**Hand-over note: driverless hill-climb car**

A university research group races software up a closed mountain road. It needs an open, seatless electric car that carries its sensors and computers. The group assembles the cars itself, for its own experiments and for partner teams: 20 a year. It moves sensors often, with hand tools.

**Road and drive**
- 50 km/h on a 15% gradient. Two climbs of 10 km and 1,000 m rise on one charge.
- 32 kW electrical for drive and equipment, at 102 V nominal.
- A full circle between walls 8 m apart.
- Drain edges of 40 mm, body shocks of 3 g, and 150 mm ground clearance at full compression.
- It must slide along a wall with 2 kN sideways at any contact point. The tyres must never touch, at any steering angle.
- Rain and wet roads.

**Limits**
- 4.0 m long, 2.2 m wide, 1.6 m high, 700 kg.

**It must take**
- The group's 205/40 R18 tyres on 18 x 7.5 rims, 5 x 114.3, ET50.
- A spinning lidar, 117 mm across, with its window above 1.2 m and clear all round.
- Two satellite antennas, 148 mm across, at least 1.8 m apart.
- A further 300 N of test equipment in the electronics enclosure.
- The crew pushing with 300 N, 0.9 m above the ground.

**Safety**
- Stops by hand at the car and by radio. A lost signal counts as a stop. Steering and brakes must work until the car stands.
- It must still brake both sides evenly after one hose fails.

Cost matters moderately: a mid-priced research vehicle, not a showpiece.

We have general machining, sheet metal, welding and assembly in house. Outside suppliers cover castings, forgings, plastics, rubber, extrusions, gears, springs, heat treatment, coatings and electronics.

**Design reasoning**

**What the road asks**

I size everything at the 700 kg limit.

- Climbing: 15% takes 1,020 N, and I assume 240 N for rolling and air. That is 1,260 N, or 98 N m at each of four 312 mm tyres.
- Energy: one climb takes (6.9 + 2.4 MJ) / 0.8 = 3.2 kWh, plus about 0.3 kWh for equipment. Two take 7 kWh.
- Shock: 3 g on a quarter of the car is 5.2 kN at a wheel.
- Cornering at 1 g, with the centre of gravity assumed 0.5 m up, puts about 2.9 kN sideways on an outer wheel.

**Decisions**

1. **Steer both ends.** With 32 degrees at the inner wheel and only the front steered, the turning centre lies 1,900 / tan 32° = 3.0 m inside that wheel. The outer front corner then sweeps a 10.8 m circle. With both axles steered the distance halves to 1.5 m, and the circle is 7.2 m.

2. **Put the motors in the wheels.** A central motor needs half-shafts that bend through 32 degrees, and the shaft would cross the place of the damper, which stands only 6 mm off the axle's line. Four direct-drive motors of 120 N m (300 peak) avoid shafts and gears. At 505 rpm they give 59 km/h. The price is unsprung mass, an estimated 50 kg a wheel. A 35 mm spindle in 42CrMo4 carries the hub: 2.9 kN x 0.312 m = 0.9 kN m, or about 215 MPa. That leaves out the notch at the bearing's shoulder, whose fatigue must be calculated before release.

3. **One battery bay between two near-identical axle modules.** A separate front and rear frame would double the drawings and jigs. One folded 3 mm tub in S355, 574 mm wide, serves both ends at 40 a year. The bay is a mitred frame of 50 x 150 x 4 mm tube. Four 25.6 V, 103 Ah modules in series give 102 V and 10.5 kWh. They hang with the switchgear on one tray that comes out downward, so the deck and cage stay on.

4. **Wishbones and coil-over dampers.** The wheel moves 50 mm each way and the damper about 26 mm, so 5.2 kN at the wheel is about 10 kN at the damper. A tube inside the tub backs each pair of damper lugs. The arms are sand-cast A356-T6, since 80 of each a year pay for a pattern but not for a die.

5. **Rack steering with a worm gear motor.** Turning a standing wheel takes about 157 N m (1.72 kN x 0.092 m, from tyre width and 56 mm scrub radius, at friction 1). At full lock the levers shrink to about 80 and 115 mm, so the rack needs 3.3 kN. The motor gives 80 N m on an 18 mm pinion radius: 4.4 kN. Blocks round the rack tubes take the tie rods' side load. Without power a spring-applied brake holds the rack.

6. **Split the brakes by axle.** A diagonal split would leave one front wheel braking on a 56 mm scrub radius, which pulls at the steering. With one circuit for each axle, either brakes left and right alike. Pistons of 38 mm in front and 25 mm behind put 70% of the effort on the front.

7. **Meet the wall on rollers.** A rubbing strip drags and turns the car. Four free-running 150 mm rollers reach 985 mm from the centre line, while a tyre at full lock and full bump reaches about 935 mm. Bumper bars and stays are 30 x 30 x 3 mm aluminium tube. Spacers inside stop the screws from crushing them.

8. **A mast of slotted profile.** A welded mast would be lighter, but each new sensor would need drilling. Four 40 x 40 rails slope at 29 degrees from a platform to crossbars at both ends, and brackets slide in their slots. The lidar window lies 1,345 to 1,399 mm up, above everything else. The antennas stand on sensor bars 2,024 mm apart.

9. **A stop that leaves control alive.** Two buttons under the cage's rear beam and the radio contact, which also opens when the signal is lost, lie in series with the main contactors' coils. Opening the loop cuts the motors and applies the brakes. Steering and the 12 V converter are fed ahead of the contactors, so they keep working. The steering drives switch off after 10 s, though: from 59 km/h the car must slow by 1.7 m/s², to be proved downhill on one brake circuit; if it cannot, the 10 s must be lengthened.

**Bought parts and wiring**

- Bought: motor stators and magnet rings, inverters, steering gear motors, brake actuator, calipers, dampers, ball joints, bearings, battery modules, switchgear, rollers, rims, tyres and all sensors.
- Power cables run through 32 mm holes in the bay's end tubes to two inverters in each module.
- Each motor cable arches free from the tub to a clip on the steering arm. Brake hoses arch free to the calipers.

**How it is made**

- Frame and cage: sawn tube and laser-cut sheet, MIG-welded in jigs, then powder-coated. Pivot lugs are faced and drilled after welding, because heat moves them.
- Body panels, mast and sensor brackets, electronics box: 5052 sheet, laser-cut, folded where needed. Thin walls get rivet nuts.
- Wishbones: cast with 3 degrees of draft, heat-treated, then machined only at seats, holes and the lower arm's slot for the damper.
- Knuckles, steering housings and bumper blocks: milled; at 40 of each a year no casting pattern pays.
- Spindles, hubs, drums and covers: turned. Dowel holes are reamed through mating pieces together, so the pieces they join stay numbered sets.
- Mast rails, bumper tubes: sawn, and drilled where screws pass through.

**Order of assembly**

1. Weld and coat frame and cage.
2. Fit inverters, brake actuator, converter and steering in the open modules. Shim each steering housing tight between its stops before its screws go in.
3. Build each wheel motor with brake and knuckle on the bench.
4. Hang each corner: tie rod, lower arm, damper, knuckle, upper arm.
5. Raise the wired battery tray with its service plug pulled; fit lid and floor guard.
6. Fit the bumpers while their nuts can still be reached, then the decks.
7. Add electronics box, cage, mast and sensors; then wheels. Bleed the brakes and prove the stop loop.

For service, a panel held by eight screws and a key lock opens each module's end.

**Check against the brief**

- Size: met, 3,470 x 1,970 x 1,440 mm.
- Mass: about 600 kg by estimate; to be weighed.
- Gradient and speed: met on ratings, 98 of 120 N m and 59 km/h top speed. Heat in the closed motors is to be tested.
- Two climbs: 7 of 10.5 kWh by calculation; to be tested.
- 32 kW at 102 V: 314 A, within the modules' 320 A, the 500 A fuse and the 600 A contactors. Once the battery sags below 100 V, 32 kW takes more than 320 A; how long the modules bear that must be settled with their maker. The 70 mm² cables' temperature in the closed bay is to be tested.
- Turning: met, 7.2 m.
- 40 mm edges: to be tested. There are 50 mm of bump travel from ride height, but hard braking or hard cornering alone can use that up. Stiffer springs have to be worked out first.
- Clearance: to be tested. It is 165 mm under the heat sinks at full compression with round tyres, but the tyres flatten under load and may use up the 15 mm to spare. If so, the 20 mm cooling fins must be shortened.
- 3 g: to be tested. Just outside the damper's boss the lower arm sees 5.2 kN x 66 mm = 340 N m, about 65 MPa, which is high for A356 without heat treatment. So the wishbones are heat-treated to T6 before machining: yield then is about 165 MPa, 2.5 times that stress, for one more step at the supplier's. A fatigue sum is still missing.
- Wall contact: tyre clearance met, about 50 mm. At 2 kN the roller fork's web may see about 250 MPa at one end, against a yield of 355 MPa; the bumper's seat on the 4 mm end plate is to be tested.
- Rims, tyres, lidar and antennas: met, with 5 x 114.3 hubs drawn for the 18 x 7.5 ET50 rims and 205/40 tyres, the window above 1.2 m, and 2,024 mm between antennas where 1.8 m is asked.
- 300 N more equipment: to be tested. Spread out, it sags the 3 mm floor about 2.5 mm; heavy units belong near the walls.
- 300 N push: to be tested at the posts' feet, where two M8 screws pull on a 2 mm wall. The posts themselves see about 28 MPa even if two of the four take it all.
- Stops, one-hose braking and rain: provided for; to be tested.
- Cost: not costed.

Trade-offs I accept, and one point still open:

- At full lock the outer wheel turns 27 to 28 degrees where pure rolling wants 18, so tyres scrub. The linkage also has to serve crabbing.
- The upper arm passes close to the spring at full droop. This stays open: the gap must be checked with casting tolerances, and the arm's legs bowed further out if they can touch.
- By friction alone, the three M8 screws of each steering housing would need about 14 kN of preload each against 6.1 kN peak, with almost no margin against slip. So a steel stop of 30 x 110 x 15 mm is welded to the stand at each end of the housing and shimmed tight, and takes the peak without friction. Its two end welds, 30 mm long with a 3 mm throat, see about 110 MPa even if the housing bears only on its top edge (6.1 kN x 15 mm = 92 N m). The screws keep the tipping, 6.1 kN x 40 mm / 99 mm = 2.5 kN on one of them, and the motor's 110 N m, which takes 3.7 kN each at friction 0.15. That makes about 6 kN of preload each, to be proved in their rivet nuts. The shimming adds fitting time.

design.py (build123d, millimetres) builds the pieces and their assembly, and ends with product, the parts list, where each made piece names the folder of its shop programs. Part 1 of 7:

FILE: design.py
"""Driverless hill-climb car: four hub motors, two steered axle modules, double wishbones, a sensor mast and two roller bumpers.

The front is toward -y. A module's own y runs from the middle of the car outward; a corner's own x runs outward from the centre plane;
the parts of a wheel are drawn about z, which points outward from the knuckle's face.
"""

from functools import cache
from math import acos, asin, atan2, cos, degrees, hypot, pi, radians, sin, tan

from build123d import *


# ---- Stance
HALF_BASE, WHEEL_X, HUB_Z = 950, 705, 312
TYRE_R, TYRE_HALF, TREAD_BLOCKS, TREAD_GROOVES = 312, 107, 60, (-58, -21, 21, 58)  # 205/40 R18
BEAD_R, FLANGE_R, RIM_HALF, RIM_OFFSET = 231, 245, 95, 50  # 18 x 7.5J ET50
SPOKES, SPOKE_FORK, SPOKE_SPREAD = 5, 105, 20
STUD_D, STUD_PITCH, STUD_L, STUD_CIRCLE, CENTRE_BORE, NUT_SEAT = 12, 1.5, 42, 114.3, 67.1, 14  # 5 x 114.3 wheel face, M12 x 1.5
CLEAR = {3: 3.4, 4: 4.5, 5: 5.5, 6: 6.6, 8: 9, 10: 11, 12: 13}  # ISO 273 clearance holes
PITCH = {3: 0.5, 4: 0.7, 5: 0.8, 6: 1, 8: 1.25, 10: 1.5, 12: 1.75}
RIVET_HOLE, RIVET_L, RIVET_THREAD = {5: 7, 6: 9, 8: 11}, {5: 10, 6: 12, 8: 14}, {5: 5.5, 6: 6.5, 8: 8}  # blind rivet nuts as set, in every thin wall
TORQUE_NUT = {10: (16, 15, 10), 12: (18, 26, 13.7), 14: (21, 29.9, 15.9)}  # all-metal lock nuts: flats, bearing face, height
TUBE_WALL, VENT_D, FOLD_PLAY = 3, 8.5, 0.2

# ---- Battery bay
BAY_X, BAY_Y, BAY_Z, BAY_TOP = 503, 400, 243, 393
SILL_W, SILL_H, SILL_WALL = 50, BAY_TOP - BAY_Z, 4
FEED_WAY, BRAKE_WAY, LEAD_WAY, WAY_D, WAY_Z = 130, 245, -190, 32, 350  # ways through the end tubes, wide enough for the plugs
BAY_WAYS = (-BRAKE_WAY, LEAD_WAY, -FEED_WAY, 0, FEED_WAY, BRAKE_WAY)
BEARER_Y, BEARER_W, BEARER_T = (-300, 130), 40, 10  # flat bars under the modules
GEAR_Y, GEAR_W, BEARER_TIE_X = 240, 80, 215  # flat bar under the switchgear, tied to the modules' bearer
BAY_INSIDE, CLEAT_L, RIB = BAY_X - SILL_W, 25, (5, 30)  # the bearers are screwed up against cleats, so that battery and switchgear come out downward as one tray
BEARER_SCREW_X = BAY_INSIDE - 13
BEARER_SCREWS = [(sx * BEARER_SCREW_X, y) for sx in (1, -1) for y in (*BEARER_Y, GEAR_Y)]
MODULE_X, MODULE_SIZE, MODULE_FOOT = (-322.5, -107.5, 107.5, 322.5), (205, 400, 112), 8
MODULE_Y, MODULE_Z = sum(BEARER_Y) / 2, BAY_Z + BEARER_T
POLE_X, POLE_Y, POLE_H = 70, 170, 4  # a module's terminals
BUSBAR_W, BUSBAR_T, LUG_L, LINER = 30, 4, 48, (860, 140)  # the liner keeps the lid off the poles
SWITCHGEAR = {"minus": (-320, 80), "monitor": (-175, 130), "junction": (0, 150), "plus": (135, 80), "fuse": (260, 130)}  # x, screw spacing
COVER_T = 3
LID_SCREWS = [(sx * (BAY_X - SILL_W / 2), y) for sx in (1, -1) for y in (-230, 0, 230)]
GUARD_X, GUARD_Y, GUARD_END_X, GUARD_END_Y, GUARD_DRAINS = 495, 380, (-330, -65, 65, 330), 368, (-335, 335)  # it laps onto all four tubes
GUARD_END_SCREWS = [(x, sy * GUARD_END_Y) for sy in (1, -1) for x in GUARD_END_X]
DISCONNECT_AT, DISCONNECT_FOOT, DISCONNECT_HEAD, DISCONNECT_SCREWS = (385, GEAR_Y), (64, 54), (54, 44), 66  # the service plug stands on the tray and looks through the lid
CHARGE_AT, CHARGE_HOLE, CHARGE_SCREWS = (-385, 300), 50, 80
SILL_RUN_X, SILL_RUNS = BAY_INSIDE - 10, {"feed": (14, WAY_Z), "steering": (8, 334), "hose": (6.5, 322)}  # diameter and height of what runs along the sills
CABLE_CLEAT_Y, CABLE_CLEAT_Z = (-220, -75, 75, 220), 368

# ---- Axle module
TUB_X, TUB_Z, TUB_TOP, TUB_END, TUB_T = 287, 240, 528, 1185, 3
RAMP_FOOT, RAMP_HEAD, TUB_LIP, TUB_LAP, LIP_GAP = 640, 820, 30, 270, 14
RAMP = degrees(atan2(TUB_TOP - BAY_TOP, RAMP_HEAD - RAMP_FOOT))
END_T, WINDOW = 4, (380, 160, 370)  # service window: width, height, middle
NOSE = TUB_END + END_T
SKIN_T, DECK_X, DECK_SCREW_X = 2, 282, 269
DECK_SCREWS, LAMP_SCREWS = [(440, BAY_TOP), (590, BAY_TOP), (860, TUB_TOP)], [(1130, TUB_TOP), (1155, TUB_TOP)]
DRAINS = [(sx * 245, y) for sx in (1, -1) for y in (425, 725, 905, 1160)]
PANEL_X, PANEL_Z = 222, (248, 487)
PANEL_SCREWS = [(sx * x, z) for sx in (1, -1) for x, z in ((125, 262), (208, 277), (70, 475), (208, 475))]
LOCK_Z, LOCK_D, LOCK_FLATS, LOCK_L, LOCK_CAM = 419, 19, 16, 16, 45
STUB_AT, STUB_D, STUB_WALL, STUB_L = (1147, 510), 22, 2, 78
TOWER_W, TOWER_H, TOWER_Z = 80, 40, 500
FLOOR_TUBE_Y, FLOOR_TUBES_Z = 1004, TUB_Z + 2 * TUB_T  # a second tower tube and the steering stand back the lower pivots, from wall to wall
GROMMET_HOLE, GROMMET_BORE, SMALL_HOLE, SMALL_BORE, WAY_BORE = 36, 29, 20, 15, 26
SIDE_WAY = (810, 425)  # motor cable and sensor lead leave the tub here
HOSE_WAY, DECK_WAY = (1090, 330), (-167, 445)  # for the brake hose; for the leads from the electronics box
INVERTER_X, INVERTER_Y, INVERTER_SIZE, INVERTER_FEET, INVERTER_PLUG = FEED_WAY, 600, (150, 180, 80), (170, 140), 62
ELBOW_Y, ELBOW_END, ELBOW_D = 45, 85, 28  # the power plugs on an inverter's top
END_UNIT_Y, END_UNIT_FEET, CONVERTER_SIZE, CONVERTER_PLUG = 1112, (300, 80), (276, 130, 80), 62  # brake actuator in front, converter behind
SINK_BASE, SINK_FINS, SINK_PITCH = 5, 20, 9  # heat sinks in the air stream under the tub

# ---- Suspension, in a corner's coordinates
PIVOT_X, LOWER_PIVOT_Z, UPPER_PIVOT_Z = 332, 264, 476
LOWER_BALL, UPPER_BALL, WHEEL_TRAVEL = (596, 198), (530, 445), 50  # the kingpin leans 15 degrees, and the scrub radius is 56
CASTER = 6  # each lower wishbone lies so far forward, each upper one so far aft: 2.8 degrees of caster and a trail of 16
LOWER_L, UPPER_L = (round(hypot(x - PIVOT_X, z - pivot), 3) for (x, z), pivot in ((LOWER_BALL, LOWER_PIVOT_Z), (UPPER_BALL, UPPER_PIVOT_Z)))
LOWER_DROOP, UPPER_DROOP = (degrees(atan2(pivot - z, x - PIVOT_X)) for (x, z), pivot in ((LOWER_BALL, LOWER_PIVOT_Z), (UPPER_BALL, UPPER_PIVOT_Z)))
EYE_Y, EYE_R, EYE_W, BUSH_D, SLEEVE_D, SLEEVE_L = 110, 26, 38, 36, 26, 44
FORK_Y = EYE_Y - SLEEVE_L / 2
PIVOT_BOLT, PIVOT_WASHER = 14, (40, 5)  # at 180 N m the bolt holds its sleeve flat on the lug against 330 N m, which is 15 kN at the bush
PIVOT_BAR, PIVOT_LUG_T, PIVOT_LUG_H, PIVOT_HOLE, LUG_HOLE = (10, 200, 40), 19, 36, 14.1, 12.5
DAMPER_LUG_T, DAMPER_LUG_PLAY, BUSH_FLOAT = 6, 0.25, 0.5
DAMPER_LUG_TAIL = 45  # down the tub's wall, behind the spring
ARM_DRAFT, PAD_UNDER, PAD_OVER, PAD = 3, 14, 9, [(-46, 50), (14, 43), (32, 18)]  # PAD: half the outline round the ball joint
ARM_LEGS = [(0, EYE_Y, 28, 22), (0.2, 105, 28, 21), (0.4, 80, 31, 18), (0.6, 50, 31, 14), (0.76, 33, 31, 12), (0.9, 22, 30, 8.5)]  # share of the length, middle, width, half height
UPPER_BOW = {0.4: 2, 0.6: 8}  # at these shares the upper arm's legs stand further out, round the spring at full droop
FIXTURE_HOLE = 6.6  # through each leg at its second section
JOINT_D, JOINT_SCREWS, JOINT_FLANGE, JOINT_NECK, JOINT_GRIP, JOINT_SHANK = 42, 60, 6, 30, 30, 18  # bolt-on ball joint with a parallel, grooved stud
PINCH_OFFSET, PINCH_HOLE, PINCH_SLIT = 12, 10.2, 2  # the pinch bolt shuts the slit ear and lies in the stud's groove
BUSH_SEAT, JOINT_SEAT, SPOT_FACE, CLEVIS_HOLE = BUSH_D - 0.08, JOINT_D + 0.2, 24, 12.2
STRUT_FOOT, STRUT_HEAD = (150, 31), (366, 500)  # on the lower arm; on the tub
STRUT_EYE_W, CLEVIS_HALF, CLEVIS_FLOOR, CLEVIS_TOP, CLEVIS_WEB = 24, 28, 9, 48, 11
SPRING_WIRE, SPRING_D, SPRING_COILS, SPRING_FITTED, SPRING_FREE, SPRING_SEAT = 11, 80, 7, 152, 183, 95
DAMPER_D, DAMPER_TOP, PISTON_Z, PISTON_H, ROD_D = 44, 175, 100, 10, 14
RUBBER_GAP, RUBBER_TOP = 14, SPRING_SEAT + SPRING_FITTED - 6  # the bump rubber takes the last 22 of the wheel's travel


def strut_foot(droop):
    """Where the damper's lower eye lies while the lower arm points so many degrees below level."""
    (along, above), a = STRUT_FOOT, radians(droop)
    return PIVOT_X + along * cos(a) + above * sin(a), LOWER_PIVOT_Z - along * sin(a) + above * cos(a)


def strut_length(droop):
    return hypot(STRUT_HEAD[0] - strut_foot(droop)[0], STRUT_HEAD[1] - strut_foot(droop)[1])


def strut_lean(droop):
    return degrees(atan2(STRUT_HEAD[0] - strut_foot(droop)[0], STRUT_HEAD[1] - strut_foot(droop)[1]))


def upper_droop(droop):
    """How far below level the upper arm points, as the knuckle ties it to the lower one."""
    out, down = LOWER_L * cos(radians(droop)), UPPER_PIVOT_Z - LOWER_PIVOT_Z + LOWER_L * sin(radians(droop))
    span, knuckle = hypot(out, down), hypot(LOWER_BALL[0] - UPPER_BALL[0], LOWER_BALL[1] - UPPER_BALL[1])
    return degrees(atan2(down, out) - acos((UPPER_L**2 + span**2 - knuckle**2) / (2 * UPPER_L * span)))


BUMP, REBOUND = (round(degrees(asin((LOWER_PIVOT_Z - LOWER_BALL[1] + dz) / LOWER_L)) - LOWER_DROOP, 1) for dz in (-WHEEL_TRAVEL, WHEEL_TRAVEL))
STRUT_L = strut_length(LOWER_DROOP)
STRUT_IN, STRUT_OUT = (strut_length(LOWER_DROOP + a) - STRUT_L for a in (BUMP, REBOUND))
UPPER_SWING = [upper_droop(LOWER_DROOP + a) - UPPER_DROOP for a in (BUMP, REBOUND)]
STRUT_SWING = [strut_lean(LOWER_DROOP + a) - strut_lean(LOWER_DROOP) - a for a in (REBOUND, BUMP)]

# ---- Knuckle
KNUCKLE_X, KNUCKLE_T, KNUCKLE_HALF, EAR_END, EAR_HALF, STEER_ARM_T = 620, 20, 42, 24, 18, 20
KNUCKLE_BACK, KNUCKLE_LOW, KNUCKLE_HIGH = KNUCKLE_X - KNUCKLE_T, LOWER_BALL[1] + JOINT_NECK, UPPER_BALL[1] - JOINT_NECK
LOWER_EAR, UPPER_EAR, STUD_SEAT_L = KNUCKLE_LOW + JOINT_GRIP, KNUCKLE_HIGH - JOINT_GRIP, JOINT_GRIP + 2
KNUCKLE_CORNER = 8  # the plate's lower corners clear the wishbone at full lock and droop
ARM_BACK, ARM_SCREW_Y = 554, 29
TIE_STUD, TIE_STUD_PLAY = 12, 0.04
CLIP_BORE, CLIP_D, CLIP_W, CLIP_TAB, CLIP_REACH = 20, 25, 15, 1.6, 21  # DIN 3016 rubber-lined P-clip, round the motor cable and the sensor lead
CLIP_ALONG, CLIP_RISE, CLIP_THREAD = 25, 50, 12  # on the steering arm's inner edge it leads them upward, clear of the spring at full lock

# ---- Hub motor and brake, along the axle from the knuckle's face
CARRIER_PLATE_T, CALIPER_EARS = 8, (75, 50)
FRONT_PISTON, REAR_PISTON, PISTON_WALL, PARKING_MOTOR_D = 38, 25, 7, 52  # the rear calipers have the smaller pistons, so that the front wheels lock first
PILOT_D, PILOT_END, SPINDLE_BORE, ROOT_D, ROOT_END, STEP_D, LEAD_HOLE, LEAD_Z = 36, -8, 25, 80, 66, 47, 13, 57
SPINDLE_BOLTS, STATOR_BOLTS, DOWEL_D, DOWEL_L, COVER_SCREWS, DISC_SCREWS = 58, 64, 8, 20, 12, 10
DOWEL_FIT, BRAKE_DOWEL_D, BRAKE_DOWEL_L = 0.02, 10, 40  # two dowels carry the torque of brake and motor into the knuckle
DRUM_SCREWS, DRUM_DOWEL_L, STUD_KNURL, STUD_HEAD = 124, 16, 14, (18, 4)
RING_PINS, RING_PIN_D, RING_PIN_L, RING_PIN_R, RING_PIN_Z = 4, 6, 12, 128.5, 102  # pins key the magnet ring to the drum
BUNG_D, BUNG_L, POWER_CABLE, SENSOR_LEAD = 26.5, 15, (16, 3), (4, -8.5)  # diameter, and height over the axle, in the bung that shuts the spindle
BEARING_BORE, BEARING_D, BEARING_W, BEARING_Z = 35, 72, 33, 90  # double-row wheel bearing DAC 35720033
BEARING_SEAT, BEARING_HOUSING = BEARING_BORE - 0.02, BEARING_D - 0.06  # the ring that turns is the tight one
AXLE_THREAD, AXLE_PITCH, AXLE_END, AXLE_NUT = 24, 1.5, 153, (4, 26)  # AXLE_NUT: where its thread starts and ends
DISC_D, DISC_BORE, DISC_Z, DISC_T, DISC_BOLTS = 260, 108, 18.4, 7.6, 128  # ground from 8 mm plate
SEAL_D, SEAL_W = 100, 10  # DIN 3760 80 x 100 x 10
COVER_BOSS, COVER_Z, DRUM_Z, DRUM_FLOOR, DRUM_END, DRUM_D, DRUM_BOLTS = 148, 45, 53, 117, 125, 284, 273
ROTOR_D, ROTOR_BORE, STATOR_D, STATOR_BORE, STACK, WEB_T, WINDING, MAGNETS = 262, 246, 244, 180, 42, 10, 7, 32
SPIGOT_L, O_RING, O_RING_GROOVE, O_RING_Z = 8, 2, (2.7, 1.5), DRUM_Z + 4.4  # O-ring 258 x 2, squeezed by a quarter
VALVE_HOLE, VALVE_AT, VALVE_LEAN = 11.5, (221.5, 64), 40  # snap-in valve TR413, in the side of the well
HUB_BOSS, HUB_Z0, HUB_FLANGE = 88, 82, 146
WHEEL_FACE = WHEEL_X + RIM_OFFSET - KNUCKLE_X
RING_D, RING_W, READER_R, READER_SCREWS, WEB_WAYS = 100, 8, 64, 26, 124

# ---- Steering
RACK_Y, RACK_Z, RACK_D, RACK_END, RACK_TRAVEL = 830, 363, 25, 292, 60
GEAR_MODULE, PINION_TEETH, RACK_GAPS, PINION_FACE, BACKLASH = 2, 18, 25, 28, 0.1
PINION_R = GEAR_MODULE * PINION_TEETH / 2
RACK_FLAT, RACK_FLAT_HALF = 11, 82
RACK_PITCH_LINE = RACK_FLAT - GEAR_MODULE
PINION_OFFSET = PINION_R + RACK_PITCH_LINE
INNER_BALL_X, OUTER_BALL_X, OUTER_BALL_Z, STEER_ARM_L, TIE_NECK = 316, 542, 317, 130, 24  # at full lock the inner wheel turns 32 degrees, the outer 27: between cornering and crabbing
STEER_ARM_Z, RACK_BEHIND = OUTER_BALL_Z + TIE_NECK + STEER_ARM_T / 2, HALF_BASE - RACK_Y
TIE_RUN = Vector(OUTER_BALL_X - INNER_BALL_X, STEER_ARM_L - RACK_BEHIND, OUTER_BALL_Z - RACK_Z)
TIE_L, TIE_DROOP = TIE_RUN.length, degrees(asin(-TIE_RUN.Z / TIE_RUN.length))
TIE_END_L, BOOT_HOLE, SLEEVE_GRIP = 75, 70, 9
HOUSING_X, HOUSING_Y, HOUSING_Z = 55, (-80, 48), (-47, 41)  # about the rack's middle
HOUSING_BOLTS = [(44, -69), (-44, -69), (-44, 33)]
RACK_TUBE_D, RACK_TUBE_SPIGOT, RACK_TUBE_DEPTH, RACK_TUBE_BORE, RACK_BUSH_D, RACK_BUSH_L, WIPER_D, WIPER_L = 45, 38, 20, 27, 28, 25, 33, 5
RACK_TUBE_END = RACK_END - RACK_TRAVEL
SUPPORT_T, SUPPORT_W, SUPPORT_TOP, SUPPORT_BORE, SUPPORT_SCREWS = 25, 96, 29, 44, 72  # a block under each end of the rack takes the side load of the tie rod
SUPPORT_X = RACK_TUBE_END - SLEEVE_GRIP - SUPPORT_T / 2
HOUSING_STOP, HOUSING_SHIM = (30, 110, 15), 1  # a flat bar on the stand at each end of the housing takes the rack's push; the shim fills the gap
NEEDLE_BEARING_BORE = 15  # shaft diameter, inside the needles
NEEDLE_BEARING_OD = 21  # outside diameter, once pressed in
NEEDLE_BEARING_L = 16  # width
NEEDLE_BEARING_NEEDLE = 2  # needle diameter
NEEDLE_BEARING_N = 20  # needles
NEEDLE_BEARING_WALL = 1.0  # cup wall
LOWER_BEARING, UPPER_BEARING = (NEEDLE_BEARING_BORE, NEEDLE_BEARING_OD, NEEDLE_BEARING_L, -36), (25, 52, 15, 26)  # HK1516 and 6205: bore, outside, width, height over the rack
PINION_SHAFT, PINION_TOP, KEY_W, KEY_L, KEY_Z, KEY_DEPTH = 20, 100, 6, 40, 72, 3.5  # DIN 6885 key 6 x 6
YOKE_D, YOKE_SADDLE, PLUG_D, PLUG_L, YOKE_PLAY, YOKE_POCKET = 22.4, 3, 24, 14, 0.15, (12.5, 15)
YOKE_WIRE, YOKE_SPRING_D, YOKE_COILS, YOKE_FITTED, YOKE_FREE = 2, 12, 3.5, YOKE_POCKET[1] + YOKE_PLAY, 19.5  # it presses with 200 N
STAND_SIZE, GEARBOX_FLANGE, GEARBOX_H, GEARBOX_HUB = (2 * (TUB_X - TUB_T), 140, 70), 8, 72, (3, 59.5)
WORM_AT, WORM_WHEEL_D, MOTOR_SOCKETS = (50, 42), 86, (85, 110, 135)  # angle sensor, power and bus
MAGNET_GAP = 1.5  # between the pinion's magnet and the angle sensor

# ---- Bumper, in a module's coordinates
BAR, BAR_WALL, BAR_EDGE, BAR_Z, BAR_Y, BAR_X, JOINT_T = 30, 3, 2, 492, 1660, 815, 5
INNER_STAY, OUTER_STAY, STAY_TAIL = ((224, 1315), (30, 1622)), ((312, 1273), (785, 1622)), 16  # the two screws of each
BAR_SCREWS, SPACER_D, SPACER_HOLE = (67, 240, 302, 797), 12, 12.2  # a spacer under each screw's head stands on the tube's far wall
LOWER_STAY_X, LOWER_STAY_SLOPE, LOWER_STAY_TOP, LOWER_STAY_L = 271, 23, (1612, 483), 440  # its upper face starts at LOWER_STAY_TOP
LOWER_STAY_SCREW, STAY_FOOT_SCREWS = 22, (256, 274)
BLOCK_X, BLOCK_Y, BLOCK_Z, BLOCK_BOLTS = (226, 286), 1282, 472, [(258, 484), (258, 514)]
FORK_T, FORK_R, FORK_HOLE, FORK_Z, FORK_SPAN = 5, 6, 10.3, (458, 527), (1585, 1682)
ROLLER_X, ROLLER_D, ROLLER_W, ROLLER_Z = 910, 150, 40, 490

# ---- Cage and electronics box
POST, POST_WALL, CAGE_Y, CAGE_Z, CAGE_TOP, POST_BOLTS, KEY_HOLE, KNEE = 40, 2, 333, 331, 900, (348, 376), 15, 30
POST_X, POST_Y = BAY_X + POST / 2, CAGE_Y - POST / 2
GUSSET, GUSSET_SCREW, SHELF_X, SHELF_SCREWS = 135, 105, 320, (345, 480)
BOX_X, BOX_Y, BOX_TOP, SKIRT = 298, 330, 688, 22
RAIL_X, RAIL_W, RAIL_H, MOUNT_Y, MOUNT_D, MOUNT_H = 235, 40, 60, 285, 30, 20  # the box's rails and rubber mounts
BOX_Z = BAY_TOP + COVER_T + RAIL_H + MOUNT_H
BOX_LID_SCREWS, BOX_LID_SCREW_Z = (-200, 200), 673
END_WAY, FLANK_WAY = (DECK_WAY[0], 524), (-60, 600)
STOP_WAYS, MASTER_AT, MASTER_HOLE = [(190, 615), (-190, 615)], (-100, 600), 22.3  # in the rear wall
FAN_AT, INTAKE_AT, FAN, FAN_SCREWS, HOOD = (40, 580), (-90, 580), 120, 105, (140, 36)  # air goes out behind, and comes in at the far side
STOP_X, STOP_BOX, STOP_SCREWS = 415, (68, 52), 84  # a stop button hangs under each end of the cage's rear beam
STOP_Z = CAGE_TOP - POST - STOP_BOX[0] / 2
EQUIPMENT = {  # middle, size, screw spacing along x and y
    "computer": ((-130, -90), (240, 300, 130), (262, 240)),
    "switch": ((170, -190), (130, 90, 36), (150, 0)),
    "navigator": ((90, -50), (90, 80, 45), (110, 0)),
    "fuses": ((170, 60), (130, 60, 40), (150, 0)),
    "receiver": ((205, 160), (70, 60, 30), (90, 0)),
    "backup": ((-170, 170), (175, 87, 155), (196, 0)),
    "parking": ((130, 265), (90, 50, 30), (110, 0)),
}
BOARD_AT, BOARD_SIZE, BOARD_CORNER, BOARD_T, BOARD_SCREWS, STANDOFF_H = (50, 180), (120, 90), 3, 1.6, (110, 80), 10
PLUG_H, SOCKET_PITCH, BOARD_PLUGS = 9.2, 3.81, {  # the middle of each socket on the controller board
    "supply": (-42, 36), "left stop": (-26, 36), "right stop": (-12, 36), "radio": (2, 36), "fan": (17, 36), "lamps": (37, 36),
    "contactors": (-38, -36), "front bus": (-14, -36), "rear bus": (12, -36), "computer bus": (38, -36), "parking bus": (42, -22), "monitor": (42, -8),
}

# ---- Mast
PROFILE, SLOT, SLOT_LIP, SLOT_DEEP, CORE = 40, 8.2, 4.5, 12.2, 6.8  # 40 x 40 profile with slot 8
MAST_X, SLOPE, SLOPE_TOP, SLOPE_L = 123, 29, (260, 1120), 1058
PLATFORM_Y, PLATFORM_Z, PLATFORM_T, MID_RAIL_Y = 240, 1162, 4, 495
CROSSBAR_X, CROSSBAR_Y, CROSSBAR_SCREW_X, CROSSBAR_HOLE, CROSSBAR_WASHER = 255, 1224, 240, 7, (6.4, 17, 3)
CAP_T, FOOT_ANGLE_W, FOOT_ANGLE_X, FOOT_ANGLE_SCREWS = 3, 36, 42, 17
TOP_GUSSET_SCREWS, MID_GUSSET_SCREWS, FOOT_SCREW = ((140, 210), (25, 85)), ((430, 475), (270, 350)), 1030  # on the level rail; down the slope
PLATE_L, PLATE_SCREWS, PLATFORM_SCREW_Y = 618, (25, 310, 593), 190
TOWER_BOX, TOWER_WALL, TOWER_LID, TOWER_TIES, TOWER_WAY = (180, 160, 150), 4, 4, (162, 142), 45
LIDAR_D, LIDAR_H, LIDAR_BAND, LIDAR_SCREWS = 117, 120, (25, 79), 89
CAMERA_Z, CAMERA_Y, CAMERA_W, CAMERA_SCREWS, CAMERA_WALL_SCREWS, CAMERA_WAY = 1228, (108, 250), 44, (113, 124), (1192, 1264), 170
SENSOR_X, SENSOR_Y, SENSOR_Z, SENSOR_TAB = 205, (967, 1062), 748, 36
FISHEYE_AT, FISHEYE_D, FISHEYE_L, REFLECTOR_AT, REFLECTOR = (1025, 714), 62, 72, (110, 726), (78, 26, 3)
ANTENNA_Y, ANTENNA_FOOT, STALK_D, STALK_H, ANTENNA_D, ANTENNA_THREAD, ANTENNA_PITCH = 1012, (88, 12), 20, 80, 148, 15.875, 2.309  # 5/8-11 UNC
NOSE_CAMERA_SCREW_X, CAMERA_TIE_X, CAMERA_TIE = 52, 25, (4.8, 1.3)
DISPLAY_SIZE, DISPLAY_TOP, DISPLAY_Y, DISPLAY_LEAN, VESA = (425, 265, 30), (176, 1130), -27, 35, 100  # DISPLAY_TOP: the upper edge of its back
DISPLAY_TOP_SCREWS, DISPLAY_FOOT_SCREWS, DISPLAY_CHEEK = (-110, 110), (368, 150), 32
LAMP_X, LAMP_Y, LAMP_Z, LAMP_D = 309, 1153, 593, 62
KEYBOARD_AT, MOUSE_AT, ACTION_CAMERA_AT, RECORDER_AT = (462, -85), (478, 225), 305, 140
STRAP_X, STRAP_W, RADIO_AT, RADIO_SIZE = 455, 40, (-450, -135), (140, 190, 26)


# ---------------------------------------------------------------- Drawing helpers
LOW = (Align.CENTER, Align.CENTER, Align.MIN)


def outline(plane, points):
    """A closed outline on a plane; a third number rounds that corner."""
    with BuildSketch() as shape:
        with BuildLine():
            Polyline(*dict.fromkeys(p[:2] for p in points), close=True)
        make_face()
        for x, y, r in [p for p in points if len(p) == 3]:
            fillet(shape.vertices().sort_by_distance((x, y, 0))[0], r)
    face = shape.face()
    return plane * (face if face.normal_at().Z > 0 else -face)


def oblong(x0, x1, y0, y1, r=0):
    return [(x, y, r) if r else (x, y) for x, y in ((x0, y0), (x1, y0), (x1, y1), (x0, y1))]


def both_sides(half):
    """An outline from its half at +x."""
    return [*half, *[(-p[0], *p[1:]) for p in reversed(half)]]


def grid(dx, dy, at=(0, 0)):
    return sorted({(at[0] + sx * dx / 2, at[1] + sy * dy / 2) for sx in (1, -1) for sy in (1, -1)})


def polar(r, angle):
    return r * cos(radians(angle)), r * sin(radians(angle))


def circle_of(d, count, first=0):
    return [polar(d / 2, first + 360 * k / count) for k in range(count)]


def level(z):
    return Plane.XY.offset(z)


def underside(z):
    return Plane((0, 0, z), (1, 0, 0), (0, 0, -1))


def across(y):
    """A plane with x to the right and z up, whose normal points to -y."""
    return Plane.XZ.offset(-y)


def turned(profile, plane=Plane.XY, mode=Mode.ADD):
    """Revolves (radius, height) points about the plane's normal."""
    section = Plane(plane.origin, plane.x_dir, -plane.y_dir)
    revolve(outline(section, profile), Axis(plane.origin, plane.z_dir), mode=mode)


def rods(plane, points, d, z0, z1, mode=Mode.ADD):
    """Round bosses from height z0 to z1 over the plane."""
    with Locations(*[plane.location * Pos(x, y, min(z0, z1)) for x, y in points]):
        Cylinder(d / 2, abs(z1 - z0), align=LOW, mode=mode)


def holes(plane, points, d, z0, z1):
    rods(plane, points, d, z0, z1, Mode.SUBTRACT)


def tap_depth(d, thread):
    """How deep the core hole of a blind thread is drilled."""
    return thread + 3 * PITCH.get(d, 1.5)


def tapped(plane, points, d, thread, pitch=None):
    """Blind threads that go down from the plane, with the core hole and the drill's point beyond."""
    core, deep = (d - (pitch or PITCH[d])) / 2, tap_depth(d, thread)
    for x, y in points:
        turned([(0, 0), (d / 2, 0), (d / 2, -thread), (core, -thread), (core, -deep), (0, -deep - 0.6 * core)], Plane(plane.location * Pos(x, y)), Mode.SUBTRACT)


def blind(plane, points, d, depth, point=0.3):
    """Blind holes that go down from the plane, with the drill's point, so many diameters long, beyond."""
    for x, y in points:
        turned([(0, 0), (d / 2, 0), (d / 2, -depth), (0, -depth - point * d)], Plane(plane.location * Pos(x, y)), Mode.SUBTRACT)


def slab(plane, points, t, mode=Mode.ADD):
    extrude(outline(plane, points), t, dir=plane.z_dir, mode=mode)


def past_bend(plane, middle, heading, angle, t, r):
    """The edge where a bend starts, its axis, and the plane of the sheet beyond it. The bend leaves the point middle toward heading, and folds up if angle is positive."""
    edge = plane.location * Pos(*middle) * Rot(0, 0, heading - 90)
    centre = Pos(0, 0, t + r if angle > 0 else -r)
    return Plane(edge), Axis((edge * centre).position, Plane(edge).x_dir * (1 if angle > 0 else -1)), Plane(edge * centre * Rot(angle, 0, 0) * centre.inverse())


def bend(plane, middle, heading, width, angle, t, r):
    """Adds a bend to a sheet that lies on the plane; gives the plane beyond, with y running on from the bend."""
    edge, axis, beyond = past_bend(plane, middle, heading, angle, t, r)
    revolve(outline(Plane(edge.origin, edge.x_dir, -edge.y_dir), oblong(-width / 2, width / 2, 0, t)), axis, abs(angle))
    return beyond


def reach(plane, heading, angle, t, r, point):
    """How far from the plane's origin a bend must start for the sheet beyond it to lie on the point."""
    edge, _, beyond = past_bend(plane, (0, 0), heading, angle, t, r)
    return (Vector(point) - beyond.origin).dot(beyond.z_dir) / edge.y_dir.dot(beyond.z_dir)


def local(plane, *point):
    p = plane.to_local_coords(Vector(*point))
    return p.X, p.Y


def box_tube(w, h, wall, r, x0, x1):
    """A length of hollow section along x, w wide and h high."""
    with BuildSketch(Plane.YZ.offset(x0)) as section:
        RectangleRounded(w, h, r)
        RectangleRounded(w - 2 * wall, h - 2 * wall, max(r - wall, 0.5), mode=Mode.SUBTRACT)
    extrude(section.sketch, x1 - x0)


def hexagon(flats, z0, z1, mode=Mode.ADD):
    slab(level(z0), circle_of(flats / cos(pi / 6), 6), z1 - z0, mode)


def on_slope(down, under=0):
    """(y, z) of a point so far down the mast's sloping rails, and so far under their upper face."""
    a = radians(SLOPE)
    return SLOPE_TOP[0] + down * cos(a) - under * sin(a), SLOPE_TOP[1] - down * sin(a) - under * cos(a)


SLOPE_PLANE = Plane((0, *SLOPE_TOP), (1, 0, 0), (0, sin(radians(SLOPE)), cos(radians(SLOPE))))  # y runs downhill


# ---------------------------------------------------------------- Fasteners and other standard parts
def shank(d, length):
    return [(d / 2, 0), (d / 2, 0.6 - length), (d / 2 - 0.6, -length), (0, -length)]


@cache
def make_cap_screw(d, length):  # ISO 4762
    head, key = {3: (5.5, 2.5), 4: (7, 3), 5: (8.5, 4), 6: (10, 5), 8: (13, 6), 10: (16, 8), 12: (18, 10)}[d]
    with BuildPart() as screw:
        turned([(0, d), (head * 0.45, d), (head / 2, d * 0.9), (head / 2, 0), *shank(d, length)])
        hexagon(key, d * 0.45, d, Mode.SUBTRACT)
    return screw.part


@cache
def make_button_screw(d, length):  # ISO 7380
    head, key = {4: (7.6, 2.5), 5: (9.5, 3), 6: (10.5, 4), 8: (14, 5)}[d]
    with BuildPart() as screw:
        turned([(0, 0.55 * d), (key * 0.63, 0.55 * d), (head * 0.45, 0.22 * d), (head / 2, 0.08 * d), (head / 2, 0), *shank(d, length)])
        hexagon(key, 0.2 * d, 0.55 * d, Mode.SUBTRACT)
    return screw.part


@cache
def make_flange_bolt(d, length):  # DIN 6921
    flats, flange, high = {8: (13, 18, 8.1), 12: (16, 26.6, 11.5), 14: (18, 30.5, 12.8)}[d]
    with BuildPart() as bolt:
        turned([(0, d / 3), (flats / 2 - 0.5, d / 3), (flange / 2, 0.15 * d), (flange / 2, 0), *shank(d, length)])
        hexagon(flats, 0.15 * d, high)
    return bolt.part


@cache
def make_torque_nut(d):  # DIN 980 V in M10; the larger ones DIN 6927, with a flange
    flats, face, high = TORQUE_NUT[d]
    with BuildPart() as nut:
        turned([(0, 0), (face / 2, 0), (face / 2, 0.15 * d), (flats / 2 - 0.5, d / 3), (flats / 2 - 0.5, 0.8 * high), (flats / 2 - 1.5, high), (0, high)])
        hexagon(flats, 0.5, 0.8 * high)
        holes(Plane.XY, [(0, 0)], d, 0, high)
    return nut.part


@cache
def make_lock_nut(d):  # ISO 7040
    flats, high, ring = {5: (8, 4.7, 6.2), 6: (10, 5.2, 7), 8: (13, 6.8, 9.2), 10: (16, 8.4, 11.4), 12: (18, 10.8, 14.4)}[d]
    with BuildPart() as nut:
        hexagon(flats, 0, high)
        turned([(0, high), (flats * 0.47, high), (flats * 0.4, ring), (0, ring)])
        holes(Plane.XY, [(0, 0)], d, 0, ring)
    return nut.part


@cache
def make_thin_nut(d):  # ISO 4035
    with BuildPart() as nut:
        hexagon({14: 21, 16: 24}[d], 0, d / 2)
        holes(Plane.XY, [(0, 0)], d, 0, d / 2)
    return nut.part


@cache
def make_rivet_nut(d):
    with BuildPart() as nut:
        turned(oblong(d / 2, RIVET_HOLE[d] / 2, -RIVET_L[d], 0))  # its sunk head and the collar behind the wall are left out
    return nut.part


@cache
def make_ring(bore, outside, width):  # washers, bearing rings, sleeves and bushes
    with BuildPart() as ring:
        turned(oblong(bore / 2, outside / 2, 0, width))
    return ring.part


@cache
def make_slot_nut():  # slot 8, M6; its shoulders lie on z = 0
    with BuildPart() as nut:
        slab(Plane.YZ.offset(-8), both_sides([(4.35, -6.4), (6.75, -4), (6.75, 0), (3.9, 0), (3.9, 1.2)]), 22)
        holes(Plane.XY, [(0, 0)], 6, -7, 2)
    return nut.part


@cache
def make_grommet(hole, bore, wall):  # the wall lies under z = 0
    bore, hole = bore / 2, hole / 2
    with BuildPart() as grommet:
        turned([(bore, 2.5), (hole + 2.5, 2.5), (hole + 3.5, 0), (hole, 0), (hole, -wall), (hole + 1, -wall), (hole - 0.5, -wall - 3), (bore, -wall - 3)])
    return grommet.part


@cache
def make_threaded_rod(d, length):
    with BuildPart() as rod:
        turned([(0, 0), *shank(d, length)])
    return rod.part


@cache
def make_dowel(d, length):
    with BuildPart() as dowel:
        Cylinder(d / 2, length, align=LOW)
        chamfer(dowel.edges().filter_by(GeomType.CIRCLE), d / 10)
    return dowel.part


# ---------------------------------------------------------------- Welded frame and its covers
def bay_tube(half):
    """A mitred side of the battery bay along x; the bay lies at -y."""
    box_tube(SILL_W, SILL_H, SILL_WALL, 2 * SILL_WALL, -half, half)
    slab(level(-SILL_H), both_sides([(half - SILL_W - 1, -SILL_W / 2 - 1), (half + 1, SILL_W / 2 + 1)]), 2 * SILL_H, Mode.INTERSECT)


@cache
def make_sill():
    with BuildPart() as sill:
        bay_tube(BAY_Y)
        for z in (SILL_H / 2 - SILL_WALL, -SILL_H / 2):
            holes(level(z), sorted({(y, 0) for _, y in LID_SCREWS}), RIVET_HOLE[6], 0, SILL_WALL)  # lid above, floor guard below
        holes(across(SILL_W / 2), [(s * POST_Y, z - BAY_Z - SILL_H / 2) for s in (1, -1) for z in POST_BOLTS], RIVET_HOLE[8], 0, SILL_WALL)
        holes(across(-SILL_W / 2), [(y, CABLE_CLEAT_Z - BAY_Z - SILL_H / 2) for y in CABLE_CLEAT_Y], RIVET_HOLE[5], -SILL_WALL, 0)
    return sill.part


@cache
def make_bay_end():
    with BuildPart() as tube:
        bay_tube(BAY_X)
        holes(level(SILL_H / 2), grid(2 * RAIL_X, 0), RIVET_HOLE[8], -SILL_WALL, 0)
        holes(level(-SILL_H / 2), [(x, GUARD_END_Y - BAY_Y + SILL_W / 2) for x in GUARD_END_X], RIVET_HOLE[6], 0, SILL_WALL)
        holes(Plane.XZ, [(x, WAY_Z - BAY_Z - SILL_H / 2) for x in BAY_WAYS], WAY_D, -SILL_W, SILL_W)
    return tube.part


@cache
def make_bearer_cleat():
    with BuildPart() as cleat:
        slab(Plane.XY, oblong(-CLEAT_L, 0, -BEARER_W / 2, BEARER_W / 2), BEARER_T)
        holes(Plane.XY, [(BEARER_SCREW_X - BAY_INSIDE, 0)], 8, 0, BEARER_T)
    return cleat.part


def bearer(width):
    Box(2 * BAY_INSIDE - 4, width, BEARER_T, align=LOW)
    holes(Plane.XY, grid(2 * BEARER_SCREW_X, 0), CLEAR[8], 0, BEARER_T)


@cache
def make_module_bearer():
    with BuildPart() as bar:
        bearer(BEARER_W)
        holes(Plane.XY, [(x, 0) for x in MODULE_X], 8, 0, BEARER_T)
    return bar.part


@cache
def make_bearer_rib():
    with BuildPart() as rib:
        Box(2 * (BAY_INSIDE - CLEAT_L - 5), *RIB, align=LOW)
    return rib.part


SWITCHGEAR_SCREWS = [p for x, span in SWITCHGEAR.values() for p in grid(span, 0, (x, 0))] + grid(0, DISCONNECT_SCREWS, (DISCONNECT_AT[0], 0))


@cache
def make_switchgear_bearer():
    with BuildPart() as bar:
        bearer(GEAR_W)
        holes(Plane.XY, SWITCHGEAR_SCREWS, 5, 0, BEARER_T)
    return bar.part


@cache
def make_bearer_tie():
    with BuildPart() as tie:
        slab(Plane.XY, oblong(-BEARER_W / 2, BEARER_W / 2, BEARER_Y[1] + BEARER_W / 2, GEAR_Y - GEAR_W / 2), BEARER_T)
    return tie.part


@cache
def make_cable_cleat():
    """The sill lies on z = 0, the screw is at the origin, and the cables run along x."""
    out = BAY_INSIDE - SILL_RUN_X
    with BuildPart() as cleat:
        slab(Plane.XY, oblong(-8, 8, SILL_RUNS["hose"][1] - CABLE_CLEAT_Z - 7, 7, 3), 2 * out)
        for d, z in SILL_RUNS.values():
            holes(Plane.YZ, [(z - CABLE_CLEAT_Z, out)], d + 0.5, -8, 8)
            slab(level(out), oblong(-8, 8, z - CABLE_CLEAT_Z - 0.4 * d, z - CABLE_CLEAT_Z + 0.4 * d), out, Mode.SUBTRACT)
        holes(Plane.XY, [(0, 0)], CLEAR[5], 0, 2 * out)
    return cleat.part


INVERTER_SCREWS, END_UNIT_SCREWS = [p for s in (1, -1) for p in grid(*INVERTER_FEET, (s * INVERTER_X, INVERTER_Y))], grid(*END_UNIT_FEET, (0, END_UNIT_Y))
SUPPORT_BOLTS = grid(2 * SUPPORT_X, SUPPORT_SCREWS)


@cache
def make_tub():
    t, turn, long = TUB_T, 2 * TUB_T, TUB_END - BAY_Y
    flat, mid, skew = TUB_X - turn, (BAY_Y + TUB_END) / 2, turn * tan(radians(RAMP / 2))
    edge = [(BAY_Y, BAY_TOP - turn), (RAMP_FOOT + skew, BAY_TOP - turn), (RAMP_HEAD + skew, TUB_TOP - turn), (TUB_END, TUB_TOP - turn)]
    with BuildPart() as tub:
        floor = level(TUB_Z)
        slab(floor, both_sides([(TUB_LAP, GUARD_Y + 4), (TUB_LAP, BAY_Y), (flat, BAY_Y), (flat, TUB_END)]), t)
        for side in (1, -1):
            wall, x = bend(floor, (side * flat, mid), 90 - 90 * side, long, 90, t, t), side * TUB_X
            slab(wall, [(side * long / 2, 0), *[local(wall, x, *p) for p in edge], (-side * long / 2, 0)], t)
            for a, b, rise, gap in zip(edge, edge[1:], (0, RAMP, 0), (0, LIP_GAP, LIP_GAP)):  # lips carry the deck, and the first runs on to the bay
                width = hypot(b[0] - a[0], b[1] - a[1]) - gap - LIP_GAP
                along, up = polar(gap + width / 2, rise)
                lip = bend(wall, local(wall, x, a[0] + along, a[1] + up), 90 - side * rise, width, 90, t, t)
                slab(lip, oblong(-width / 2, width / 2, 0, TUB_LIP - turn + 2), t)
        holes(Plane.YZ, [(RACK_Y, RACK_Z)], BOOT_HOLE, -TUB_X, TUB_X)
        holes(Plane.YZ, [SIDE_WAY], GROMMET_HOLE, -TUB_X, TUB_X)
        holes(Plane.YZ, [HOSE_WAY], SMALL_HOLE, -TUB_X, TUB_X)
        for y, z in DECK_SCREWS + LAMP_SCREWS:
            holes(level(z), grid(2 * DECK_SCREW_X, 0, (0, y)), RIVET_HOLE[5], -t, 0)
        holes(floor, INVERTER_SCREWS + END_UNIT_SCREWS, CLEAR[6], 0, t)
        holes(floor, DRAINS, VENT_D, 0, t)
    return tub.part


@cache
def make_end_plate():
    wide, high, mid = WINDOW
    with BuildPart() as plate:
        slab(across(NOSE), oblong(-TUB_X, TUB_X, TUB_Z, TUB_TOP, 5), END_T)
        slab(across(NOSE), oblong(-wide / 2, wide / 2, mid - high / 2, mid + high / 2, 20), END_T, Mode.SUBTRACT)
        holes(across(NOSE), PANEL_SCREWS, RIVET_HOLE[5], 0, END_T)
        holes(across(NOSE), [(s * LOWER_STAY_X, z) for s in (1, -1) for z in STAY_FOOT_SCREWS], CLEAR[8], 0, END_T)
        holes(across(NOSE), [(s * x, z) for s in (1, -1) for x, z in BLOCK_BOLTS], CLEAR[10], 0, END_T)
    return plate.part


@cache
def make_tower_tube():
    with BuildPart() as tube:
        box_tube(TOWER_W, TOWER_H, TUBE_WALL, 2 * TUBE_WALL, TUB_T - TUB_X, TUB_X - TUB_T)
        holes(level(-TOWER_H / 2), [(0, 0)], VENT_D, 0, TUBE_WALL)
    return tube.part


@cache
def make_steering_stand():
    long, wide, high = STAND_SIZE
    with BuildPart() as stand:
        box_tube(wide, high, SILL_WALL, 2 * SILL_WALL, -long / 2, long / 2)
        holes(level(high / 2), [(x, y - sum(HOUSING_Y) / 2) for x, y in HOUSING_BOLTS + SUPPORT_BOLTS], RIVET_HOLE[8], -SILL_WALL, 0)
    return stand.part


@cache
def make_housing_stop():
    """It stands on z = 0, and its ends lie close to the side walls of the steering stand."""
    with BuildPart() as stop:
        Box(*HOUSING_STOP, align=LOW)
    return stop.part


@cache
def make_side_stub():
    with BuildPart() as stub:
        turned(oblong(STUB_D / 2 - STUB_WALL, STUB_D / 2, 0, STUB_L))
    return stub.part


@cache
def make_pivot_bar():
    """It spreads an arm's load over the tub's wall, which lies on x = 0."""
    with BuildPart() as bar:
        Box(*PIVOT_BAR, align=(Align.MIN, Align.CENTER, Align.CENTER))
    return bar.part


@cache
def make_pivot_lug():
    """The arm's axis runs along y through the origin."""
    root, half = TUB_X + PIVOT_BAR[0] - PIVOT_X, PIVOT_LUG_H / 2
    with BuildPart() as lug:
        slab(Plane.XZ, [(root, -half), (half, -half, half - 3), (half, half, half - 3), (root, half)], PIVOT_LUG_T)
        holes(Plane.XZ, [(0, 0)], PIVOT_HOLE, 0, PIVOT_LUG_T)
    return lug.part


@cache
def make_damper_lug():
    """It straddles the upper pivot bar, and is welded to the tub's wall above and below it."""
    (x, z), bar, seat = STRUT_HEAD, TUB_X + PIVOT_BAR[0], UPPER_PIVOT_Z + PIVOT_BAR[2] / 2
    under = seat - PIVOT_BAR[2] - 0.5
    with BuildPart() as lug:
        slab(Plane.XZ, [(TUB_X, seat), (bar, seat), (bar, under), (TUB_X, under), (TUB_X, under - DAMPER_LUG_TAIL), (TUB_X + 6, under - DAMPER_LUG_TAIL), (bar + 19, seat - 23, 8),
                        (x + 10, z - 17, 14), (x + 23, z + 15, 14), (TUB_X, TUB_TOP - 2 * TUB_T)], DAMPER_LUG_T)
        holes(Plane.XZ, [STRUT_HEAD], LUG_HOLE, 0, DAMPER_LUG_T)
    return lug.part


@cache
def make_deck():
    t, top = SKIN_T, level(TUB_TOP)
    with BuildPart() as deck:
        crest = -reach(top, -90, -RAMP, t, t, (0, RAMP_FOOT, BAY_TOP))
        slab(top, both_sides([(DECK_X, crest), (DECK_X, NOSE, 4)]), t)
        ramp = bend(top, (0, crest), -90, 2 * DECK_X, -RAMP, t, t)
        run = reach(ramp, 90, RAMP, t, t, (0, BAY_Y, BAY_TOP))
        slab(ramp, oblong(-DECK_X, DECK_X, 0, run), t)
        apron = bend(ramp, (0, run), 90, 2 * DECK_X, RAMP, t, t)
        slab(apron, both_sides([(DECK_X, 0), (DECK_X, local(apron, 0, BAY_Y + 1, BAY_TOP)[1], 4)]), t)
        for y, z in DECK_SCREWS + LAMP_SCREWS:
            holes(level(z), grid(2 * DECK_SCREW_X, 0, (0, y)), CLEAR[5], 0, t)
        holes(level(BAY_TOP), [DECK_WAY], GROMMET_HOLE, 0, t)
        slab(level(BAY_TOP), oblong(DECK_WAY[0] - 6, DECK_WAY[0] + 6, BAY_Y, DECK_WAY[1]), t, Mode.SUBTRACT)  # the leads slip out here, so the deck comes off without unplugging
    return deck.part


def lock_section(plane, play=0):
    with BuildSketch(plane) as section:
        Circle((LOCK_D + play) / 2)
        Rectangle(LOCK_FLATS + play, 2 * LOCK_D, mode=Mode.INTERSECT)
    return section.sketch


PANEL_FACE = Plane((0, NOSE + SKIN_T, LOCK_Z), (-1, 0, 0), (0, 1, 0))


@cache
def make_service_panel():
    with BuildPart() as panel:
        slab(across(NOSE + SKIN_T), oblong(-PANEL_X, PANEL_X, *PANEL_Z, 5), SKIN_T)
        holes(across(NOSE + SKIN_T), PANEL_SCREWS, CLEAR[5], 0, SKIN_T)
        extrude(lock_section(PANEL_FACE, 0.3), -SKIN_T, mode=Mode.SUBTRACT)
    return panel.part


@cache
def make_panel_lock():
    with BuildPart() as lock:
        turned([(0, 0), (11.5, 0), (11.5, 2), (9, 4), (0, 4)])
        extrude(lock_section(Plane.XY), -LOCK_L)  # its plug is drawn in one with its body, locked
        slab(level(-4), oblong(-1, 1, -4, 4), 8, Mode.SUBTRACT)
        holes(level(-LOCK_L), [(0, 0)], 5, 0, 9)
    return lock.part


@cache
def make_lock_cam():
    """It is cranked forward, to lie behind the end plate."""
    root, tip = -LOCK_L, -SKIN_T - END_T
    with BuildPart() as cam:
        slab(Plane.YZ.offset(-8), [(-8, root), (15, root), (25, tip), (LOCK_CAM, tip), (LOCK_CAM, tip - 2), (26, tip - 2), (16, root - 2), (-8, root - 2)], 16)
        holes(level(root), [(0, 0)], CLEAR[5], -2, 0)
    return cam.part


@cache
def make_bay_lid():
    with BuildPart() as lid:
        slab(Plane.XY, oblong(3 - BAY_X, BAY_X - 3, 1 - BAY_Y, BAY_Y - 1, 10), COVER_T)
        holes(Plane.XY, LID_SCREWS, CLEAR[6], 0, COVER_T)
        holes(Plane.XY, grid(2 * RAIL_X, 2 * BAY_Y - SILL_W), CLEAR[8], 0, COVER_T)
        holes(Plane.XY, [CHARGE_AT], CHARGE_HOLE, 0, COVER_T)
        holes(Plane.XY, grid(0, CHARGE_SCREWS, CHARGE_AT), RIVET_HOLE[5], 0, COVER_T)
        with BuildSketch() as opening, Locations(DISCONNECT_AT):
            RectangleRounded(DISCONNECT_HEAD[0] + 3, DISCONNECT_HEAD[1] + 3, 9)
        extrude(opening.sketch, COVER_T, mode=Mode.SUBTRACT)
    return lid.part


@cache
def make_lid_liner():
    with BuildPart() as liner:
        with BuildSketch():
            RectangleRounded(*LINER, 10)
        extrude(amount=SKIN_T)
    return liner.part


@cache
def make_floor_guard():
    with BuildPart() as guard:
        slab(Plane.XY, oblong(-GUARD_X, GUARD_X, -GUARD_Y, GUARD_Y, 10), COVER_T)
        holes(Plane.XY, LID_SCREWS + GUARD_END_SCREWS, CLEAR[6], 0, COVER_T)
        holes(Plane.XY, BEARER_SCREWS, 17, 0, COVER_T)  # round the heads of the bearers' screws; the bearers shut these holes
        holes(Plane.XY, [(0, y) for y in GUARD_DRAINS], 4, 0, COVER_T)  # condensation weeps out here
    return guard.part

# ---------------------------------------------------------------- Suspension
def arm_casting(length, stock=0):
    """A wishbone as cast: it swings about y, the parting is z = 0, and the ball stud points to +z. stock lies on the ball joint's seat."""
    lean, bow = tan(radians(ARM_DRAFT)), UPPER_BOW if length == UPPER_L else {}
    for side in (1, -1):
        sections = []
        for share, middle, width, high in ARM_LEGS:
            half, top = width / 2, width / 2 - high * lean
            points = [(half, 0), (top, high, 6), (-top, high, 6), (-half, 0), (-top, -high, 6), (top, -high, 6)]
            sections.append(outline(Plane((share * length, side * (middle + bow.get(share, 0)), 0), (0, 1, 0), (1, 0, 0)), points))
        loft(sections)
        with BuildPart(mode=Mode.PRIVATE) as eye:
            rods(across(side * EYE_Y), [(0, 0)], 2 * EYE_R, -EYE_W, EYE_W)
            tall, half = EYE_R + 1, EYE_W / 2
            slab(Plane((-tall, side * EYE_Y, 0), (0, 1, 0), (1, 0, 0)), both_sides([(half - tall * lean, -tall), (half, 0), (half - tall * lean, tall)]), 2 * tall, Mode.INTERSECT)
        add(eye.part)
    pad = [(length + x, s * y, 14) for s, step in ((-1, 1), (1, -1)) for x, y in PAD[::step]]
    extrude(outline(Plane.XY, pad), PAD_OVER, taper=ARM_DRAFT)
    extrude(-outline(Plane.XY, pad), PAD_UNDER + stock, taper=ARM_DRAFT)


def clevis_boss():
    """The boss on the lower arm that takes the damper's eye, as cast."""
    x, half = STRUT_FOOT[0], CLEVIS_HALF + 3
    waist = outline(Plane.XY, oblong(x - 36, x + 52, -half - 2, half + 2, 8))
    loft([waist, outline(level(CLEVIS_TOP), oblong(x - 14, x + 16, -half, half, 8))])
    web = outline(Plane.XY, [(x - 40, -68), (x + 56, -22), (x + 56, 22), (x - 40, 68)])  # it ties the boss to both legs
    for face in (web, -web):
        extrude(face, CLEVIS_WEB, taper=ARM_DRAFT)


CLEVIS_SLOT = oblong(STRUT_FOOT[0] - 60, STRUT_FOOT[0] + 40, -STRUT_EYE_W / 2 - 0.1, STRUT_EYE_W / 2 + 0.1, 8.5)


def fixture_holes(length):
    share, middle, *_ = ARM_LEGS[1]
    return grid(0, 2 * middle, (share * length, 0))


def arm_machining(length):
    holes(Plane.XZ, [(0, 0)], BUSH_SEAT, -2 * EYE_Y, 2 * EYE_Y)
    holes(Plane.XY, [(length, 0)], JOINT_SEAT, -PAD_UNDER, PAD_OVER)
    holes(Plane.XY, grid(0, JOINT_SCREWS, (length, 0)), 8, -PAD_UNDER, PAD_OVER)
    holes(Plane.XY, fixture_holes(length), FIXTURE_HOLE, -EYE_R, EYE_R)


@cache
def make_upper_arm():
    with BuildPart() as arm:
        arm_casting(UPPER_L)
        arm_machining(UPPER_L)
    return arm.part


@cache
def make_lower_arm():
    with BuildPart() as arm:
        arm_casting(LOWER_L)
        clevis_boss()
        arm_machining(LOWER_L)
        slab(level(CLEVIS_FLOOR), CLEVIS_SLOT, CLEVIS_TOP, Mode.SUBTRACT)
        for side in (1, -1):  # spot faces for the bolt and its nut
            holes(Plane.XZ, [STRUT_FOOT], SPOT_FACE, side * CLEVIS_HALF, side * (CLEVIS_HALF + 8))
        holes(Plane.XZ, [STRUT_FOOT], CLEVIS_HOLE, -CLEVIS_HALF, CLEVIS_HALF)
    return arm.part


def socket(ball, opening):
    """The seat of a ball at the origin, open toward +z by so many degrees to each side."""
    Sphere(ball / 2 + 0.04, mode=Mode.SUBTRACT)
    turned([(0, 0), (ball * tan(radians(opening)), ball), (0, ball)], mode=Mode.SUBTRACT)


@cache
def make_ball_joint_housing():
    under = PAD_UNDER + JOINT_FLANGE
    with BuildPart() as housing:
        rods(Plane.XY, [(0, 0)], JOINT_D, -under, 9)
        slab(level(-under), [(JOINT_D / 2 + 8, 0, 21), (0, JOINT_SCREWS / 2 + 16, 9), (-JOINT_D / 2 - 8, 0, 21), (0, -JOINT_SCREWS / 2 - 16, 9)], JOINT_FLANGE)
        holes(Plane.XY, grid(0, JOINT_SCREWS), CLEAR[8], -under, 0)
        socket(30, 61)
    return housing.part


@cache
def make_ball_joint_stud():
    r, end = JOINT_SHANK / 2 - 0.015, JOINT_NECK + JOINT_GRIP - 1
    with BuildPart() as stud:
        Sphere(15)
        turned([(0, 0), (7, 0), (7, JOINT_NECK - 11), (r, JOINT_NECK - 3), (r, end - 1), (r - 1, end), (0, end)])
        with Locations(level(JOINT_NECK + JOINT_GRIP / 2)):
            Torus(PINCH_OFFSET, PINCH_HOLE / 2, mode=Mode.SUBTRACT)
    return stud.part
